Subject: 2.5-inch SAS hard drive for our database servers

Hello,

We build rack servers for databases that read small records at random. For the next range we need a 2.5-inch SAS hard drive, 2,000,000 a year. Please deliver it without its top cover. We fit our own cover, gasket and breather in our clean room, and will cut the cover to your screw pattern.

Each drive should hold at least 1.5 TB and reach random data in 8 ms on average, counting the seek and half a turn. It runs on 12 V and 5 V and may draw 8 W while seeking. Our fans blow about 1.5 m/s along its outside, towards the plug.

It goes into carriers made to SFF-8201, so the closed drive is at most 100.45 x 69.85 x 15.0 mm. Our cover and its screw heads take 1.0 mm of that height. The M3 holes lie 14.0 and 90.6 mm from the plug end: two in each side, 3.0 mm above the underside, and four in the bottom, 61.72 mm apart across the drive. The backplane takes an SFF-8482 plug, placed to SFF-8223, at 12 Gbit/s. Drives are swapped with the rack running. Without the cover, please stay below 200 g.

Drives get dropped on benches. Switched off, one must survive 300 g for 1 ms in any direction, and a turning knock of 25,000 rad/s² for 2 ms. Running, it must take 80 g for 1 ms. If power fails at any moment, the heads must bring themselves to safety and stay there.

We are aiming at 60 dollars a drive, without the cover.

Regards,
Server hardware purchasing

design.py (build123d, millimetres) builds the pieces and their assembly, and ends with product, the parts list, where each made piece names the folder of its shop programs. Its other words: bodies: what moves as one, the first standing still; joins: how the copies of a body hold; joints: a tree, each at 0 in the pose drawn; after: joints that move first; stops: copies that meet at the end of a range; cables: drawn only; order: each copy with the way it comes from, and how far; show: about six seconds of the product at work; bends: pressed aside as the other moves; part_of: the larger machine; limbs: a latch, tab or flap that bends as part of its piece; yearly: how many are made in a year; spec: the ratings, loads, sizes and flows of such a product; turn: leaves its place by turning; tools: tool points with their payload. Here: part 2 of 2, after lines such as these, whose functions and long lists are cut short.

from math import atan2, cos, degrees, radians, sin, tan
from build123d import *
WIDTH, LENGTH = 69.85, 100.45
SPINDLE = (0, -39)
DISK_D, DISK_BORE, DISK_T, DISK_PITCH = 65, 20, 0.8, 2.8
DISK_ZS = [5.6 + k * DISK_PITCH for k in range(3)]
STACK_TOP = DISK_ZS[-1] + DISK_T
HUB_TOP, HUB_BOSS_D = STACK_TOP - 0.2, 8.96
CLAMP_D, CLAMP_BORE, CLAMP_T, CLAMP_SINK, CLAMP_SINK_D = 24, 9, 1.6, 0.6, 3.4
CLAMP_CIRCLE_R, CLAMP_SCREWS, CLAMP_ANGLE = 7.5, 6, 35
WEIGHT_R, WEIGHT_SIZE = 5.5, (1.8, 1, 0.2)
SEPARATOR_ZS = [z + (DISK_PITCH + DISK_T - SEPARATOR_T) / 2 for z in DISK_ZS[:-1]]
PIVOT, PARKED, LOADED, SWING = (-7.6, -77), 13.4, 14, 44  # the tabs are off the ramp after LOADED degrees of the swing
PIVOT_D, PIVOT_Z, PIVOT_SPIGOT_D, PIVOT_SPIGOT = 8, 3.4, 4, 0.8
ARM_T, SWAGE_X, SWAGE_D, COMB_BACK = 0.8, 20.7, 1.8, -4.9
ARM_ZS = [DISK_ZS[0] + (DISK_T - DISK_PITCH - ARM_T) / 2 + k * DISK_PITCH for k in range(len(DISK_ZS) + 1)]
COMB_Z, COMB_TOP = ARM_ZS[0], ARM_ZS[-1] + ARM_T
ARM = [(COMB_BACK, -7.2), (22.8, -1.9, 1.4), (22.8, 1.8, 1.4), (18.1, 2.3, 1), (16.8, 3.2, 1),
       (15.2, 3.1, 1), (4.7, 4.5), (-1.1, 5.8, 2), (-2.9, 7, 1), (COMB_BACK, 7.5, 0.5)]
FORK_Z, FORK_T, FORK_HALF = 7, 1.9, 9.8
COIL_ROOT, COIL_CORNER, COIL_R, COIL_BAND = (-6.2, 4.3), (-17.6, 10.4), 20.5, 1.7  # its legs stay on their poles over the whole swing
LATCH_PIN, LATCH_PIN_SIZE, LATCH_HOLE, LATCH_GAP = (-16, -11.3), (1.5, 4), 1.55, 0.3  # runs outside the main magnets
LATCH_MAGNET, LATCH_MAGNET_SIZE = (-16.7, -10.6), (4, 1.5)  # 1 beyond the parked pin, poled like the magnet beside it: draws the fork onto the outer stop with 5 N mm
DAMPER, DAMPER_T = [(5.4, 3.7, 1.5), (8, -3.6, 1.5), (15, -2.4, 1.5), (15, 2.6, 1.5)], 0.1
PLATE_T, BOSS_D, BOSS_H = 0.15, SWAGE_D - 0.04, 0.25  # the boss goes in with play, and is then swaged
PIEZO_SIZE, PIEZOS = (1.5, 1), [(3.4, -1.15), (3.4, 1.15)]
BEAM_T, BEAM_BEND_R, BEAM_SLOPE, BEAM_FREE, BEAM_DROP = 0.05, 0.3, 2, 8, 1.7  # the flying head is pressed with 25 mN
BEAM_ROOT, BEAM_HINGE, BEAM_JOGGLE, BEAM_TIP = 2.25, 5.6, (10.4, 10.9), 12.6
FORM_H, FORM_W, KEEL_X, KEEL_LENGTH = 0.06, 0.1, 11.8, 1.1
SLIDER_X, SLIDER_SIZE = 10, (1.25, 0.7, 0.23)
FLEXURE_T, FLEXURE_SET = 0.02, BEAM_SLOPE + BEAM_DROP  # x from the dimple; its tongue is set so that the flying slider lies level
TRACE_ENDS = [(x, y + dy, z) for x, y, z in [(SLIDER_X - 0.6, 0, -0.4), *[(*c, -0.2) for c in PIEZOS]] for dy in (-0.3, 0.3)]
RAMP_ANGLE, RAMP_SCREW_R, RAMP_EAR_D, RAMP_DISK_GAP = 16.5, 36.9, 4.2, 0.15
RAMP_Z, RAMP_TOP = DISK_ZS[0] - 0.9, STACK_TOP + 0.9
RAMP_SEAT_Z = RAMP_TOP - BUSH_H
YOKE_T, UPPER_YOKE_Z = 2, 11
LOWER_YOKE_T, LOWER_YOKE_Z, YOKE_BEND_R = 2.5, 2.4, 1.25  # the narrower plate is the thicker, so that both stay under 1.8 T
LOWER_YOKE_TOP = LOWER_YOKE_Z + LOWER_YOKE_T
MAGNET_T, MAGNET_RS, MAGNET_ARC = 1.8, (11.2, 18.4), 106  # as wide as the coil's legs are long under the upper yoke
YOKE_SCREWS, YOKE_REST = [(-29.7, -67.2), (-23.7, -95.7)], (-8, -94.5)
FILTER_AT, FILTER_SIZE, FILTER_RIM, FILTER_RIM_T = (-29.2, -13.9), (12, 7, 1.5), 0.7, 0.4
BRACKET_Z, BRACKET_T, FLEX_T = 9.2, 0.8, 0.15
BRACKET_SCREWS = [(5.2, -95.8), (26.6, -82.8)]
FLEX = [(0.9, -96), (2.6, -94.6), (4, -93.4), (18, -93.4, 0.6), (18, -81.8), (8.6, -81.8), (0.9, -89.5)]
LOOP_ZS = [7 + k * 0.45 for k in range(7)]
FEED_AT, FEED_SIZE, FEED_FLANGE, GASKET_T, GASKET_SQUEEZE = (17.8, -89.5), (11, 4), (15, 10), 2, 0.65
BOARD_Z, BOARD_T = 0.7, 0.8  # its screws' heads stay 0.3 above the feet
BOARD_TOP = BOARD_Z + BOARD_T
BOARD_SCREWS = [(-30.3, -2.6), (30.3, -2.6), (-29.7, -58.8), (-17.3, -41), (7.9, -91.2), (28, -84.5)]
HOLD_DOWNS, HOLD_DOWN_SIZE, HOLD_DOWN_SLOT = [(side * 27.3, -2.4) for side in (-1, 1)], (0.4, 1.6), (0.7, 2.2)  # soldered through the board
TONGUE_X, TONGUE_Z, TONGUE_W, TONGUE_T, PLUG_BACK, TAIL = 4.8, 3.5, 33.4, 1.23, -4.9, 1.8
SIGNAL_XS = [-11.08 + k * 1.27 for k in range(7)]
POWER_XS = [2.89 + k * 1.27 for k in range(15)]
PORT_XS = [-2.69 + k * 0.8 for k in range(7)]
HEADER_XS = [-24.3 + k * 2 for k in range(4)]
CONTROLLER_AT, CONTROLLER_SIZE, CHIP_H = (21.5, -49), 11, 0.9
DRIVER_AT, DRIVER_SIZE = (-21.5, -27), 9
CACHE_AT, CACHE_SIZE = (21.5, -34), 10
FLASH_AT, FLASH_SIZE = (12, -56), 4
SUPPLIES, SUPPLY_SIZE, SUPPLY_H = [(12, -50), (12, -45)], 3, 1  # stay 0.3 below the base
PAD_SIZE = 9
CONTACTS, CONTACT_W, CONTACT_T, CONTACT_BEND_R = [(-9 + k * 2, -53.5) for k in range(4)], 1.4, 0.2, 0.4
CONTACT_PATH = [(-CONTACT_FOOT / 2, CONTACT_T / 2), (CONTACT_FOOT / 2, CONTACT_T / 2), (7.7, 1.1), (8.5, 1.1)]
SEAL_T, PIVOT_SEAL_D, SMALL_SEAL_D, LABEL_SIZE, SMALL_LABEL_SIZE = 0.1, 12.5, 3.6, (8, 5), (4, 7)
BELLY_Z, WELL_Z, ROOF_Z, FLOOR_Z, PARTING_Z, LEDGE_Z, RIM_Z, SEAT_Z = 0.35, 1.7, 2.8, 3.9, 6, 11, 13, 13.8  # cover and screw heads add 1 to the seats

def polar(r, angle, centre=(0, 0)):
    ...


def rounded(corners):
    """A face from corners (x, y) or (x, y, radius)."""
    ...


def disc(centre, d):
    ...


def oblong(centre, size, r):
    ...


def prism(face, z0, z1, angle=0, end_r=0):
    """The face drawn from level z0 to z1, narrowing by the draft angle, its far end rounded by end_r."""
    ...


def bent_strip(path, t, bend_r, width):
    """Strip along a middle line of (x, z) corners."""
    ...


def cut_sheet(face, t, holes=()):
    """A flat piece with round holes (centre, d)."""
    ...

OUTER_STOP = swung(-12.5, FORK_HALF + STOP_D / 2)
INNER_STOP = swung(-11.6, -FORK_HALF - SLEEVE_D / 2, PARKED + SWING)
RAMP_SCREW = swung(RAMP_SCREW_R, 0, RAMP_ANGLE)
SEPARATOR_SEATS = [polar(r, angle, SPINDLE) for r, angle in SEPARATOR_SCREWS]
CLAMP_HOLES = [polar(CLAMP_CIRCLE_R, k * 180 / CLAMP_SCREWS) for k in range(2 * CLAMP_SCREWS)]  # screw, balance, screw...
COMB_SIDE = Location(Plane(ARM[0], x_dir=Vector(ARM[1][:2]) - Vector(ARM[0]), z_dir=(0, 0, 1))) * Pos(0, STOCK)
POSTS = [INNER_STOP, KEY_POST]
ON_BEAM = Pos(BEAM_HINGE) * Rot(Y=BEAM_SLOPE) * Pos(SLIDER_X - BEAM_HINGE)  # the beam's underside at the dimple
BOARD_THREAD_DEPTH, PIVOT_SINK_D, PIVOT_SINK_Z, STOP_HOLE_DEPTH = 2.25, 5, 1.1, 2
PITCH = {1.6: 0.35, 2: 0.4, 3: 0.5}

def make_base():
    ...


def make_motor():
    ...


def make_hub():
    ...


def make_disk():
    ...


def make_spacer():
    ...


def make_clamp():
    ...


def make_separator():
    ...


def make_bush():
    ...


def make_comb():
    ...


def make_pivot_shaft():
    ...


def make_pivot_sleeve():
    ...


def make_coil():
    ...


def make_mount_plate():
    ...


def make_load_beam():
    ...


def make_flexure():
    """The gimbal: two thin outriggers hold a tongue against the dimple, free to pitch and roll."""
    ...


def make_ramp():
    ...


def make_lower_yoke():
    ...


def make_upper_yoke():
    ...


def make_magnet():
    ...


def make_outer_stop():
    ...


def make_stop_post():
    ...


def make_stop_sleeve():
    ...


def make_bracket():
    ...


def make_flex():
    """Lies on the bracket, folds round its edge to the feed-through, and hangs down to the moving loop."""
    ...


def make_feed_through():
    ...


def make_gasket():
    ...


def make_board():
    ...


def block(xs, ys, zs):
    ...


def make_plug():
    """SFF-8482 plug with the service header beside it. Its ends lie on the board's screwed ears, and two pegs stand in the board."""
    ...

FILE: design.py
def make_plug_contacts():
    """The plug's contacts, with their solder tails on the board, and its two hold-downs. Ground and precharge are the long ones."""
    low, high, back = TONGUE_Z - TONGUE_T / 2, TONGUE_Z + TONGUE_T / 2, PLUG_BACK + 0.6
    with BuildPart() as contacts:
        for xs, long in ((SIGNAL_XS, (0, 3, 6)), (POWER_XS, (2, 3, 4, 5, 6, 9, 11, 12))):
            for k, x in enumerate(xs):
                add(block((x - 0.42, x + 0.42), (back, -0.7 if k in long else -1.2), (low - 0.08, low)))
        for k, x in enumerate(PORT_XS):
            add(block((x - 0.25, x + 0.25), (back, -1.2 if k % 3 else -0.7), (high, high + 0.08)))
        for x in HEADER_XS:
            add(block((x - 0.25, x + 0.25), (back, -0.7), (TONGUE_Z - 0.25, TONGUE_Z + 0.25)))
        add([block((x - 0.2, x + 0.2), (PLUG_BACK - TAIL, PLUG_BACK), (BOARD_TOP, BOARD_TOP + 0.2)) for x in SIGNAL_XS + PORT_XS + POWER_XS + HEADER_XS])
        add([prism(rounded(oblong(centre, HOLD_DOWN_SIZE, 0.05)), BOARD_Z, BOARD_TOP) for centre in HOLD_DOWNS])
    return contacts.part


def make_motor_lead():
    with BuildPart() as lead:
        add(prism(rounded([(-3, -43), (-10, -59), (-10, -63), (-2, -63), (-2, -59), (3, -43)]), ROOF_Z, ROOF_Z - FLEX_T))
    return lead.part

def make_contact():
    return bent_strip(CONTACT_PATH, CONTACT_T, CONTACT_BEND_R, CONTACT_W)


def make_preamp():
    """Flex tab with the preamplifier, on the comb's side: x along it, y = 0 on the comb."""
    with BuildPart() as preamp:
        add(block((0, 12), (-0.2, 0), (FORK_Z, COMB_TOP - 0.2)))
        add(block((4, 7), (-0.7, -0.2), (8, 12)))
    return preamp.part


def make_screw(d, length, head_d, head_h):
    """Flat-headed screw with a six-lobed recess."""
    with BuildPart() as screw:
        add(prism(disc((0, 0), head_d), 0, head_h))
        fillet(screw.edges().sort_by(Axis.Z)[-1], 0.2)
        add(prism(disc((0, 0), d), 0, -length))
        with BuildSketch(Plane.XY.offset(head_h)):
            Circle(0.44 * d)
            with PolarLocations(0.47 * d, 6):
                Circle(0.16 * d, mode=Mode.SUBTRACT)
        extrude(amount=-0.8 * head_h, mode=Mode.SUBTRACT)
    return screw.part


def make_chip(size, height):
    return cut_sheet(Face.make_rect(size, size), height)


def make_rod(d, length):
    return cut_sheet(disc((0, 0), d), length)

def make_balance_weight():
    return cut_sheet(rounded(oblong((0, 0), WEIGHT_SIZE[:2], 0.1)), WEIGHT_SIZE[2])


def make_filter():
    """A pillow of fibre between two scrims, welded shut all round."""
    length, height, t = FILTER_SIZE
    with BuildPart() as pillow:
        add(prism(rounded(oblong((0, 0), (length, height), 0.5)), (t - FILTER_RIM_T) / 2, (t + FILTER_RIM_T) / 2))
        add([prism(rounded(oblong((0, 0), (length - 2 * FILTER_RIM, height - 2 * FILTER_RIM), 1.5)), t / 2, z, 30) for z in (0, t)])
    return pillow.part


def make_damper():
    return cut_sheet(rounded(DAMPER), DAMPER_T)


def make_thermal_pad():
    return cut_sheet(rounded(oblong((0, 0), (PAD_SIZE, PAD_SIZE), 0.5)), ROOF_Z - BOARD_TOP - CHIP_H)  # as squeezed


def make_seal(d):
    return cut_sheet(disc((0, 0), d), SEAL_T)


def make_label(size):
    return cut_sheet(rounded(oblong((0, 0), size, 0.5)), SEAL_T)


SCREWS = {"Clamp screw": (1.6, 4, 2.9, 0.6), "Separator screw": (1.6, 8, 3.2, 0.6), "Ramp screw": (1.6, 6, 3.4, 0.6),
          "Yoke screw": (2, 4, 3.8, 0.8), "Bracket screw": (2, 4, 4, 0.6), "Pivot screw": (2, 5, 4, 0.6),
          "Board screw": (1.6, 2.5, 3.6, 0.4)}  # thread, length, head diameter and height

ON_SPINDLE, ON_HUB = Pos(*SPINDLE), Pos(*SPINDLE) * Rot(Z=CLAMP_ANGLE)
ON_ARM, ON_MAGNETS = Pos(*PIVOT) * Rot(Z=PARKED), Pos(*PIVOT) * Rot(Z=180 + PARKED + SWING / 2)
HEADS = [ON_ARM * place for below, above in zip(ARM_ZS, ARM_ZS[1:])
         for place in (Pos(SWAGE_X, 0, below + ARM_T) * Rot(X=180), Pos(SWAGE_X, 0, above))]
ON_TONGUE = ON_BEAM * Pos(Z=-FORM_H) * Rot(Y=-FLEXURE_SET) * Pos(Z=-FLEXURE_T - SLIDER_SIZE[2])
ON_COMB_SIDE = ON_ARM * COMB_SIDE * Pos(0.6)
FLEX_TOP = BRACKET_Z + BRACKET_T + FLEX_T

if __name__ == "__main__":
    screw = {name: make_screw(*sizes) for name, sizes in SCREWS.items()}
    disk, spacer, separator, magnet = make_disk(), make_spacer(), make_separator(), make_magnet()
    plate, beam, flexure, contact = make_mount_plate(), make_load_beam(), make_flexure(), make_contact()
    bush, post, pad, supply = make_bush(), make_stop_post(), make_thermal_pad(), make_chip(SUPPLY_SIZE, SUPPLY_H)
    slider, piezo = cut_sheet(Face.make_rect(*SLIDER_SIZE[:2]), SLIDER_SIZE[2]), cut_sheet(rounded(oblong((0, 0), PIEZO_SIZE, 0.05)), PLATE_T)
    small_seal, label = make_seal(SMALL_SEAL_D), make_label(LABEL_SIZE)
    assembly = Compound(children=[
        Pos() * make_base(),  # Base-1
        ON_SPINDLE * make_motor(),  # Motor stator-1
        ON_HUB * make_hub(),  # Motor hub-1
        *[ON_SPINDLE * Pos(Z=z) * disk for z in DISK_ZS],  # Disk
        *[ON_SPINDLE * Pos(Z=z + DISK_T) * spacer for z in DISK_ZS[:-1]],  # Spacer
        ON_HUB * Pos(Z=STACK_TOP) * make_clamp(),  # Disk clamp-1
        *[ON_HUB * Pos(*c, STACK_TOP + CLAMP_T - CLAMP_SINK) * screw["Clamp screw"] for c in CLAMP_HOLES[::2]],  # Clamp screw
        ON_HUB * Pos(0, WEIGHT_R, STACK_TOP + CLAMP_T) * make_balance_weight(),  # Balance weight-1
        *[ON_SPINDLE * Pos(Z=z) * separator for z in SEPARATOR_ZS],  # Separator
        *[Pos(*c, SEPARATOR_ZS[-1] + DISK_PITCH) * screw["Separator screw"] for c in SEPARATOR_SEATS],  # Separator screw
        Pos(*PIVOT) * Rot(Z=RAMP_ANGLE) * make_ramp(),  # Ramp-1
        *[Pos(*at) * bush for at in [*[(*c, z) for z in SEPARATOR_ZS for c in SEPARATOR_SEATS], (*RAMP_SCREW, RAMP_SEAT_Z)]],  # Bush
        Pos(*RAMP_SCREW, RAMP_TOP) * screw["Ramp screw"],  # Ramp screw-1
        Pos(*PIVOT) * make_pivot_shaft(),  # Pivot shaft-1
        Pos(*PIVOT) * make_pivot_sleeve(),  # Pivot sleeve-1
        Pos(*PIVOT, PIVOT_SINK_Z) * Rot(X=180) * screw["Pivot screw"],  # Pivot screw-1
        ON_ARM * make_comb(),  # Comb-1
        ON_ARM * Pos(Z=FORK_Z) * make_coil(),  # Voice coil-1
        ON_ARM * Pos(*LATCH_PIN, LOWER_YOKE_TOP + LATCH_GAP) * make_rod(*LATCH_PIN_SIZE),  # Latch pin-1
        ON_ARM * Pos(Z=COMB_TOP) * make_damper(),  # Arm damper-1
        ON_COMB_SIDE * make_preamp(),  # Preamplifier-1
        *[head * plate for head in HEADS],  # Mount plate
        *[head * beam for head in HEADS],  # Load beam
        *[head * ON_BEAM * flexure for head in HEADS],  # Flexure
        *[head * ON_TONGUE * slider for head in HEADS],  # Slider
        *[head * Pos(*c, -PLATE_T) * piezo for head in HEADS for c in PIEZOS],  # Piezo
        Pos(Z=LOWER_YOKE_Z) * make_lower_yoke(),  # Lower yoke-1
        Pos(Z=UPPER_YOKE_Z) * make_upper_yoke(),  # Upper yoke-1
        *[ON_MAGNETS * Pos(Z=z) * magnet for z in (LOWER_YOKE_TOP, UPPER_YOKE_Z - MAGNET_T)],  # Magnet
        ON_ARM * Pos(*LATCH_MAGNET, UPPER_YOKE_Z - LATCH_MAGNET_SIZE[1]) * make_rod(*LATCH_MAGNET_SIZE),  # Latch magnet-1
        *[Pos(*c, LOWER_YOKE_TOP) * screw["Yoke screw"] for c in YOKE_SCREWS],  # Yoke screw
        Pos(*OUTER_STOP) * Rot(Z=-55) * make_outer_stop(),  # Outer stop-1
        *[Pos(*c) * post for c in POSTS],  # Stop post
        Pos(*INNER_STOP, LOWER_YOKE_TOP) * make_stop_sleeve(),  # Stop sleeve-1
        Pos(FILTER_AT[0] - FILTER_SIZE[2] / 2, FILTER_AT[1], PARTING_Z + FILTER_SIZE[1] / 2) * Plane.YZ.location * make_filter(),  # Filter-1
        Pos(Z=BRACKET_Z) * make_bracket(),  # Flex bracket-1
        *[Pos(*c, BRACKET_Z + BRACKET_T) * screw["Bracket screw"] for c in BRACKET_SCREWS],  # Bracket screw
        Pos() * make_flex(),  # Flex circuit-1
        Pos(9.8, -84.9, FLEX_TOP) * make_chip(2.6, 0.7),  # Sensor chip-1
        Pos(*FEED_AT) * make_feed_through(),  # Feed-through-1
        Pos(*FEED_AT, FLOOR_Z) * make_gasket(),  # Gasket-1
        Pos(Z=BOARD_Z) * make_board(),  # Board-1
        *[Pos(*c, BOARD_Z) * Rot(X=180) * screw["Board screw"] for c in BOARD_SCREWS],  # Board screw
        Pos() * make_plug(),  # SAS plug-1
        Pos() * make_plug_contacts(),  # Plug contacts-1
        Pos(*CONTROLLER_AT, BOARD_TOP) * make_chip(CONTROLLER_SIZE, CHIP_H),  # Controller-1
        Pos(*DRIVER_AT, BOARD_TOP) * make_chip(DRIVER_SIZE, CHIP_H),  # Driver-1
        Pos(*CACHE_AT, BOARD_TOP) * make_chip(CACHE_SIZE, CHIP_H),  # Cache memory-1
        Pos(*FLASH_AT, BOARD_TOP) * make_chip(FLASH_SIZE, CHIP_H),  # Flash memory-1
        *[Pos(*c, BOARD_TOP) * supply for c in SUPPLIES],  # Supply
        *[Pos(*c, BOARD_TOP + CHIP_H) * pad for c in (CONTROLLER_AT, DRIVER_AT)],  # Thermal pad
        Pos() * make_motor_lead(),  # Motor lead-1
        *[Pos(*c, BOARD_TOP) * Rot(Z=-90) * contact for c in CONTACTS],  # Motor contact
        Pos(*PIVOT, BELLY_Z - SEAL_T) * make_seal(PIVOT_SEAL_D),  # Pivot seal-1
        *[Pos(*c, BELLY_Z - SEAL_T) * small_seal for c in YOKE_SCREWS],  # Hole seal
        *[place * label for place in (Pos(13.4, -90.8, FLEX_TOP), Pos(0.4, -57.3, BOARD_Z - SEAL_T))],  # Label
        Pos(20.4, -89.4, BRACKET_Z + BRACKET_T) * make_label(SMALL_LABEL_SIZE),  # Bracket label-1
    ])


def made(name, material, finish, **more):
    return {name: {"folder": name.lower().replace(" ", "_"), "material": material, "finish": finish, **more}}


def bought(name, what, material, finish, grams, **more):
    return {name: {"bought": what, "material": material, "finish": finish, "grams": grams, **more}}


def thread(d, centre, z0, z1, male=False):
    return {"male": male, "d": d, "pitch": PITCH[d], "from": [*centre, z0], "to": [*centre, z1]}


def copies(name, count):
    return [f"{name}-{k + 1}" for k in range(count)]


def put(*names, way=(0, 0, 1), travel=16):
    return {"put": list(names), "from": list(way), "travel": travel}


def point(place, *xyz):
    return list((place * Pos(*xyz)).position)


def heading(angle, length=1):
    return [*polar(length, angle), 0]


def wire(d, *through):
    return {"d": d, "finish": "#a5651a plastic", "through": [list(stop) for stop in through]}


MOTOR = "spindle motor with fluid bearing, three-phase 12 V 2.5 W 10500 rpm"
PIVOT_UNIT, PLUG = "flanged pivot cartridge 8 x 9 with two preloaded ball bearings", "SAS plug SFF-8482, 29 contacts, with 4-pin header, pegs and hold-downs, V0"
HEAD_NUMBERS, DOWN = range(1, len(HEADS) + 1), (0, 0, -1)
CHIPS = ["Controller-1", "Driver-1", "Cache memory-1", "Flash memory-1", *copies("Supply", 2)]

product = {
    "name": "2.5-inch SAS hard disk drive",
    "yearly": 2000000,
    "part_of": "server",
    "pieces": {
        **made("Base", "aluminium A380", "black paint"),  # the paint is an electrocoat
        **made("Spacer", "stainless steel 303", "stainless steel"),
        **made("Disk clamp", "stainless steel 303", "stainless steel"),
        **made("Balance weight", "stainless steel 304", "blackened steel"),
        **made("Separator", "PPS-GF40", "#2a2a2a plastic"),
        **made("Ramp", "acetal (POM)", "#e39a3b plastic"),
        **made("Comb", "aluminium A380", "aluminium"),
        **made("Arm damper", "PET", "#dcdcd6 plastic"),
        **made("Mount plate", "stainless steel 304", "stainless steel"),
        **made("Load beam", "stainless spring steel 301", "stainless steel", flexible=True),
        **made("Lower yoke", "steel DC01", "nickel"),
        **made("Upper yoke", "steel DC01", "nickel"),
        **made("Outer stop", "TPU", "white plastic"),
        **made("Stop post", "cold-heading steel C10C", "nickel"),  # the posts return flux at the magnets' ends
        **made("Stop sleeve", "rubber FKM", "black rubber"),
        **made("Flex bracket", "stainless steel 304", "stainless steel"),
        **made("Gasket", "foam", "black rubber"),  # closed cells; solid rubber would bend the bracket
        **made("Board", "FR4", "#0f9aa8 plastic"),
        **made("Motor contact", "phosphor bronze", "gold", flexible=True),
        **made("Pivot seal", "PET", "#e4e4e6 plastic"),
        **made("Hole seal", "PET", "#e4e4e6 plastic"),
        **made("Label", "PET", "white plastic"),
        **made("Bracket label", "PET", "white plastic"),
        **bought("Motor stator", MOTOR, "steel", "stainless steel", 10),
        **bought("Motor hub", MOTOR, "stainless steel", "stainless steel", 13,
                 threads=[thread(1.6, c, HUB_TOP, HUB_TOP - 3.8) for c in CLAMP_HOLES[::2]]),
        **bought("Motor lead", "motor's flex lead, three phases and star point", "polyimide", "#d99a1e plastic", 0.1),
        **bought("Disk", "magnetic disk 65 x 20 x 0.8, 600 GB", "glass", "#d6d6d2 paint", 6),
        **bought("Pivot shaft", PIVOT_UNIT, "stainless steel", "stainless steel", 1,
                 threads=[thread(2, (0, 0), PIVOT_Z - PIVOT_SPIGOT, PIVOT_Z + 3.5)]),
        **bought("Pivot sleeve", PIVOT_UNIT, "stainless steel", "stainless steel", 2),
        **bought("Voice coil", "self-bonded voice coil, class 155 wire, 8 ohm 12 V 4 W", "copper", "copper", 0.9),
        **bought("Latch pin", "dowel pin 1.5 x 4, ISO 8734 C1, magnetic stainless", "stainless steel 420", "stainless steel", 0.055),
        "Latch magnet": {"bought": "MAGNET 4x1.5"},
        **bought("Bush", "knurled moulded-in bush 1.8 x 2.6 x 2.8", "stainless steel", "stainless steel", 0.06),
        **bought("Filter", "recirculation filter 12 x 7, electret felt sealed in scrim", "felt", "#e8e8ec plastic", 0.02),
        **bought("Thermal pad", "silicone-free thermal putty pad 9 x 9 x 0.8, 3 W/mK", "gap filler", "grey plastic", 0.1),
        **bought("Flexure", "etched flexure circuit, copper traces on 0.02 foil", "stainless steel 304", "stainless steel", 0.001, flexible=True),
        **bought("Magnet", "NdFeB N48 arc magnet, two poles, 1.8 thick", "NdFeB", "nickel", 2.6),
        **bought("Slider", "read-write head, pemto slider", "ceramic", "#303030 plastic", 0.001),
        **bought("Piezo", "PZT element 1.5 x 1 x 0.15", "ceramic", "gold", 0.002),
        **bought("Preamplifier", "six-channel head preamplifier on flex, 5 V 0.4 W", "polyimide", "#b8741a plastic", 0.05),
        **bought("Flex circuit", "polyimide flex circuit with chip capacitors", "polyimide", "#dc9f1c plastic", 0.2),
        **bought("Sensor chip", "humidity and temperature sensor chip 2.6 x 2.6", "epoxy", "#3a3a3a plastic", 0.02),
        **bought("Feed-through", "sealed compression connector, 20 contacts", "LCP", "black plastic", 0.6),
        **bought("SAS plug", PLUG, "LCP", "#35373c plastic", 1.2),
        **bought("Plug contacts", PLUG, "phosphor bronze", "gold", 0.08),
        **bought("Controller", "disk controller chip BGA-169, 1.5 W", "epoxy", "black plastic", 0.3),
        **bought("Driver", "disk motor and voice coil driver chip 9 x 9, with parking on power loss", "epoxy", "black plastic", 0.2),
        **bought("Cache memory", "low-power DRAM chip 10 x 10", "epoxy", "black plastic", 0.2),
        **bought("Flash memory", "serial flash chip 4 x 4, for the firmware", "epoxy", "black plastic", 0.03),
        **bought("Supply", "step-down converter module 3 x 3 x 1 with built-in inductor", "epoxy", "black plastic", 0.03),
        **{name: {"bought": f"Torx wafer-head screw M{d}x{length} with locking patch", "material": "stainless steel", "finish": "stainless steel",
                  "threads": [thread(d, (0, 0), 0, -length, True)]} for name, (d, length, *_) in SCREWS.items()},
    },
    "bodies": {
        "frame": ["Base-1"],
        "spindle": ["Motor hub-1", "Disk clamp-1", "Balance weight-1", *copies("Disk", 3), *copies("Spacer", 2), *copies("Clamp screw", 6)],
        "actuator": ["Comb-1", "Pivot sleeve-1", "Voice coil-1", "Latch pin-1", "Arm damper-1", "Preamplifier-1",
                     *copies("Mount plate", 6), *copies("Load beam", 6), *copies("Flexure", 6), *copies("Slider", 6), *copies("Piezo", 12)],
    },
    "joins": [
        *[[a, b, "glue"] for a, b in [
            ("Motor stator-1", "Base-1"), ("Motor lead-1", "Base-1"), ("Balance weight-1", "Disk clamp-1"),
            ("Pivot sleeve-1", "Comb-1"), ("Voice coil-1", "Comb-1"), ("Arm damper-1", "Comb-1"), ("Preamplifier-1", "Comb-1"),
            ("Magnet-1", "Lower yoke-1"), ("Magnet-2", "Upper yoke-1"), ("Latch magnet-1", "Upper yoke-1"),
            ("Latch pin-1", "Comb-1"), ("Flex circuit-1", "Flex bracket-1"), ("Pivot seal-1", "Base-1"), ("Hole seal-1", "Base-1"), ("Hole seal-2", "Base-1"),
            ("Thermal pad-1", "Controller-1"), ("Thermal pad-2", "Driver-1"),
            ("Label-1", "Flex circuit-1"), ("Label-2", "Board-1"), ("Bracket label-1", "Flex bracket-1")]],
        *[[name, "Board-1", "solder"] for name in ["SAS plug-1", "Plug contacts-1", *CHIPS, *copies("Motor contact", 4)]],
        ["Sensor chip-1", "Flex circuit-1", "solder"], ["Feed-through-1", "Flex circuit-1", "solder"], ["Motor lead-1", "Motor stator-1", "solder"],
        ["Upper yoke-1", "Lower yoke-1", "magnet"],  # the magnets glued to them pull across the coil's gap with about 30 N
        ["Filter-1", "Base-1", "press"],  # wedged by the draft of its slots
        *[[bush, owner, "overmould"] for bush, owner in zip(copies("Bush", 7), [*["Separator-1"] * 3, *["Separator-2"] * 3, "Ramp-1"])],
        *[[post, "Lower yoke-1", "press"] for post in copies("Stop post", 2)],
        ["Stop sleeve-1", "Stop post-1", "press"], ["Outer stop-1", "Upper yoke-1", "snap"],
        *[join for k in HEAD_NUMBERS for join in (
            [f"Mount plate-{k}", "Comb-1", "crimp"],  # a ball swages the boss into the arm
            [f"Load beam-{k}", f"Mount plate-{k}", "weld"], [f"Flexure-{k}", f"Load beam-{k}", "weld"],  # laser spots
            [f"Slider-{k}", f"Flexure-{k}", "glue"],
            [f"Piezo-{2 * k - 1}", f"Load beam-{k}", "glue"], [f"Piezo-{2 * k}", f"Load beam-{k}", "glue"])],  # the ledges earth one electrode
    ],
    "joints": [
        {"name": "spin", "type": "hinge", "on": "frame", "moves": "spindle", "at": [*SPINDLE, DISK_ZS[0]], "axis": [0, 0, 1]},
        # The coil's current holds a track; parked, the latch magnet and the ramp's detent hold the comb
        {"name": "seek", "type": "hinge", "on": "frame", "moves": "actuator", "at": [*PIVOT, FORK_Z], "axis": [0, 0, 1], "range": [0, SWING]},
    ],
    "stops": [{"joint": "seek", "at": 0, "between": ["Comb-1", "Outer stop-1"]},
              {"joint": "seek", "at": SWING, "between": ["Comb-1", "Stop sleeve-1"]}],
    # These follow the seek: each beam's preload lowers its head as the tab runs down the ramp, and the ramp lifts it again
    "limbs": [{"name": f"lift {k}", "of": f"Load beam-{k}", "box": [[BEAM_HINGE, -2, -1], [BEAM_TIP + 1, 2, 1]], "at": point(head, BEAM_HINGE, 0, 0),
               "axis": heading(PARKED + 90 * (-1) ** k), "range": [0, BEAM_DROP], "with": [f"Flexure-{k}", f"Slider-{k}"], "after": {"seek": LOADED}}
              for k, head in enumerate(HEADS, 1)],
    "bends": [[beam, "Ramp-1"] for beam in copies("Load beam", 6)],  # over the detent

    "cables": [
        *[wire(0.5, ("actuator", point(ON_COMB_SIDE, 0, -0.45, z), heading(PARKED - 60)), ("frame", [-1.4, -84.4, z], heading(5)),
               ("frame", [FLEX[-1][0] - FLEX_T / 2, FLEX[-1][1], z], heading(-110))) for z in LOOP_ZS],
        *[wire(0.06, ("actuator", point(head, *start), heading(PARKED + 180)),
               ("actuator", point(head, 1.5, (2.2 - 0.1 * n) * (-1) ** (k + 1), -PLATE_T - 0.05), heading(PARKED + 190)),
               ("actuator", point(ON_COMB_SIDE, 11.5 - 0.7 * n, -0.25, min(max(point(head, 0, 0, 0)[2], FORK_Z + 0.2), COMB_TOP - 1)), heading(PARKED + 192)))
          for k, head in enumerate(HEADS, 1) for n, start in enumerate(TRACE_ENDS)],
        *[wire(0.2, ("actuator", point(ON_ARM, COIL_ROOT[0] - COIL_BAND / 2, y, FORK_Z + FORK_T), [0, 0, 1]),
               ("actuator", point(ON_ARM, COMB_BACK - 0.6, ARM[0][1] - 0.3, z), heading(PARKED - 80)),
               ("actuator", point(ON_COMB_SIDE, x, -0.3, z), heading(PARKED + 30))) for x, y, z in ((1.5, -2.4, 9.4), (3, 2.4, 10.6))],  # coil leads
    ],

    "order": [
        put("Base-1"), put("Motor stator-1", "Motor hub-1"), put("Motor lead-1", way=DOWN),
        *[{"group": f"separator {k + 1}", "steps": [put(f"Separator-{k + 1}"), put(*copies("Bush", 6)[3 * k:3 * k + 3])]} for k in range(2)],
        put("Disk-1"), put("Spacer-1"), put("@separator 1"), put("Disk-2"), put("Spacer-2"), put("@separator 2"), put("Disk-3"),
        put(*copies("Separator screw", 3)), put("Disk clamp-1"), put(*copies("Clamp screw", 6)),
        put("Balance weight-1"),  # the disks are nudged within their play until the stack runs true; the weight trims what a spin test finds
        {"group": "ramp", "steps": [put("Ramp-1"), put("Bush-7")]},
        {"put": ["@ramp"], "path": [heading(RAMP_ANGLE - 90, 2.5), [0, 0, 16]]}, put("Ramp screw-1"),
        {"group": "lower magnet", "steps": [put("Lower yoke-1"), put(*copies("Stop post", 2)), put("Stop sleeve-1"), put("Magnet-1")]},
        put("@lower magnet"), put(*copies("Yoke screw", 2)),
        *[{"group": f"head {k}", "steps": [
            put(f"Mount plate-{k}"), put(f"Load beam-{k}", way=(0, 0, (-1) ** k)), put(f"Flexure-{k}", way=(0, 0, -(-1) ** k)),
            put(f"Slider-{k}", f"Piezo-{2 * k - 1}", f"Piezo-{2 * k}", way=(0, 0, -(-1) ** k))]} for k in HEAD_NUMBERS],
        {"group": "head stack", "steps": [
            put("Comb-1"), put("Latch pin-1"), put("Voice coil-1"), put("Pivot shaft-1", "Pivot sleeve-1", way=DOWN), put("Arm damper-1"),
            put("Preamplifier-1", way=heading(PARKED - 78)),
            *[{"put": [f"@head {k}"], "path": [[0, 0, -0.35 * (-1) ** k], heading(PARKED, 10)]} for k in HEAD_NUMBERS]]},
        # A tool holds the heads apart until they are on the ramp, and the flex group comes in with them on its loop
        {**put("@head stack"), "turn": {"at": [*PIVOT, 0], "axis": [0, 0, 1], "angle": -9.5}}, put("Pivot screw-1", way=DOWN),
        put("Gasket-1"),
        {"group": "flex", "steps": [put("Flex bracket-1"), put("Flex circuit-1", way=(0, 1, 0), travel=20),
                                    put("Sensor chip-1", "Label-1", "Bracket label-1"), put("Feed-through-1", way=DOWN)]},
        put("@flex"), put(*copies("Bracket screw", 2)),
        {"group": "upper magnet", "steps": [put("Upper yoke-1"), put("Magnet-2", way=DOWN), put("Latch magnet-1", way=DOWN)]},
        put("@upper magnet"), put("Outer stop-1", "Filter-1"), put("Pivot seal-1", *copies("Hole seal", 2), way=DOWN),
        {"group": "electronics", "steps": [
            put("Board-1"), put("SAS plug-1", "Plug contacts-1"), put(*CHIPS, *copies("Motor contact", 4)),
            put(*copies("Thermal pad", 2)), put("Label-2", way=DOWN)]},
        put("@electronics", way=DOWN), put(*copies("Board screw", 6), way=DOWN),
    ],
    "show": [{"move": {"spin": 360 * (k + 1), "seek": angle, **{f"lift {n}": BEAM_DROP * (angle >= LOADED) for n in HEAD_NUMBERS}}, "seconds": 0.7, "steady": True}
             for k, angle in enumerate([0, 10, LOADED, SWING, 22, 38, LOADED, 10, 0])],
    "spec": {"size": [LENGTH, WIDTH, SEAT_Z], "grams": 170, "mates": [["Base-1", "drive 2.5"], ["Base-1", "M3"], ["SAS plug-1", "SFF-8482"]],
             "volts": 12, "watts": 7,  # the preamplifier takes 5 V from the same plug; it runs only with its cover sealed on
             "swap": {"pull": [0, -1, 0], "grip": "Base-1", "tools": True},  # it is pulled by its carrier, to which four M3 screws hold it
             "air": {"in": [0, -1, 0], "watts": 7, "rise": 15, "m_s": 1.5}},  # the host's air passes over the outside only
}
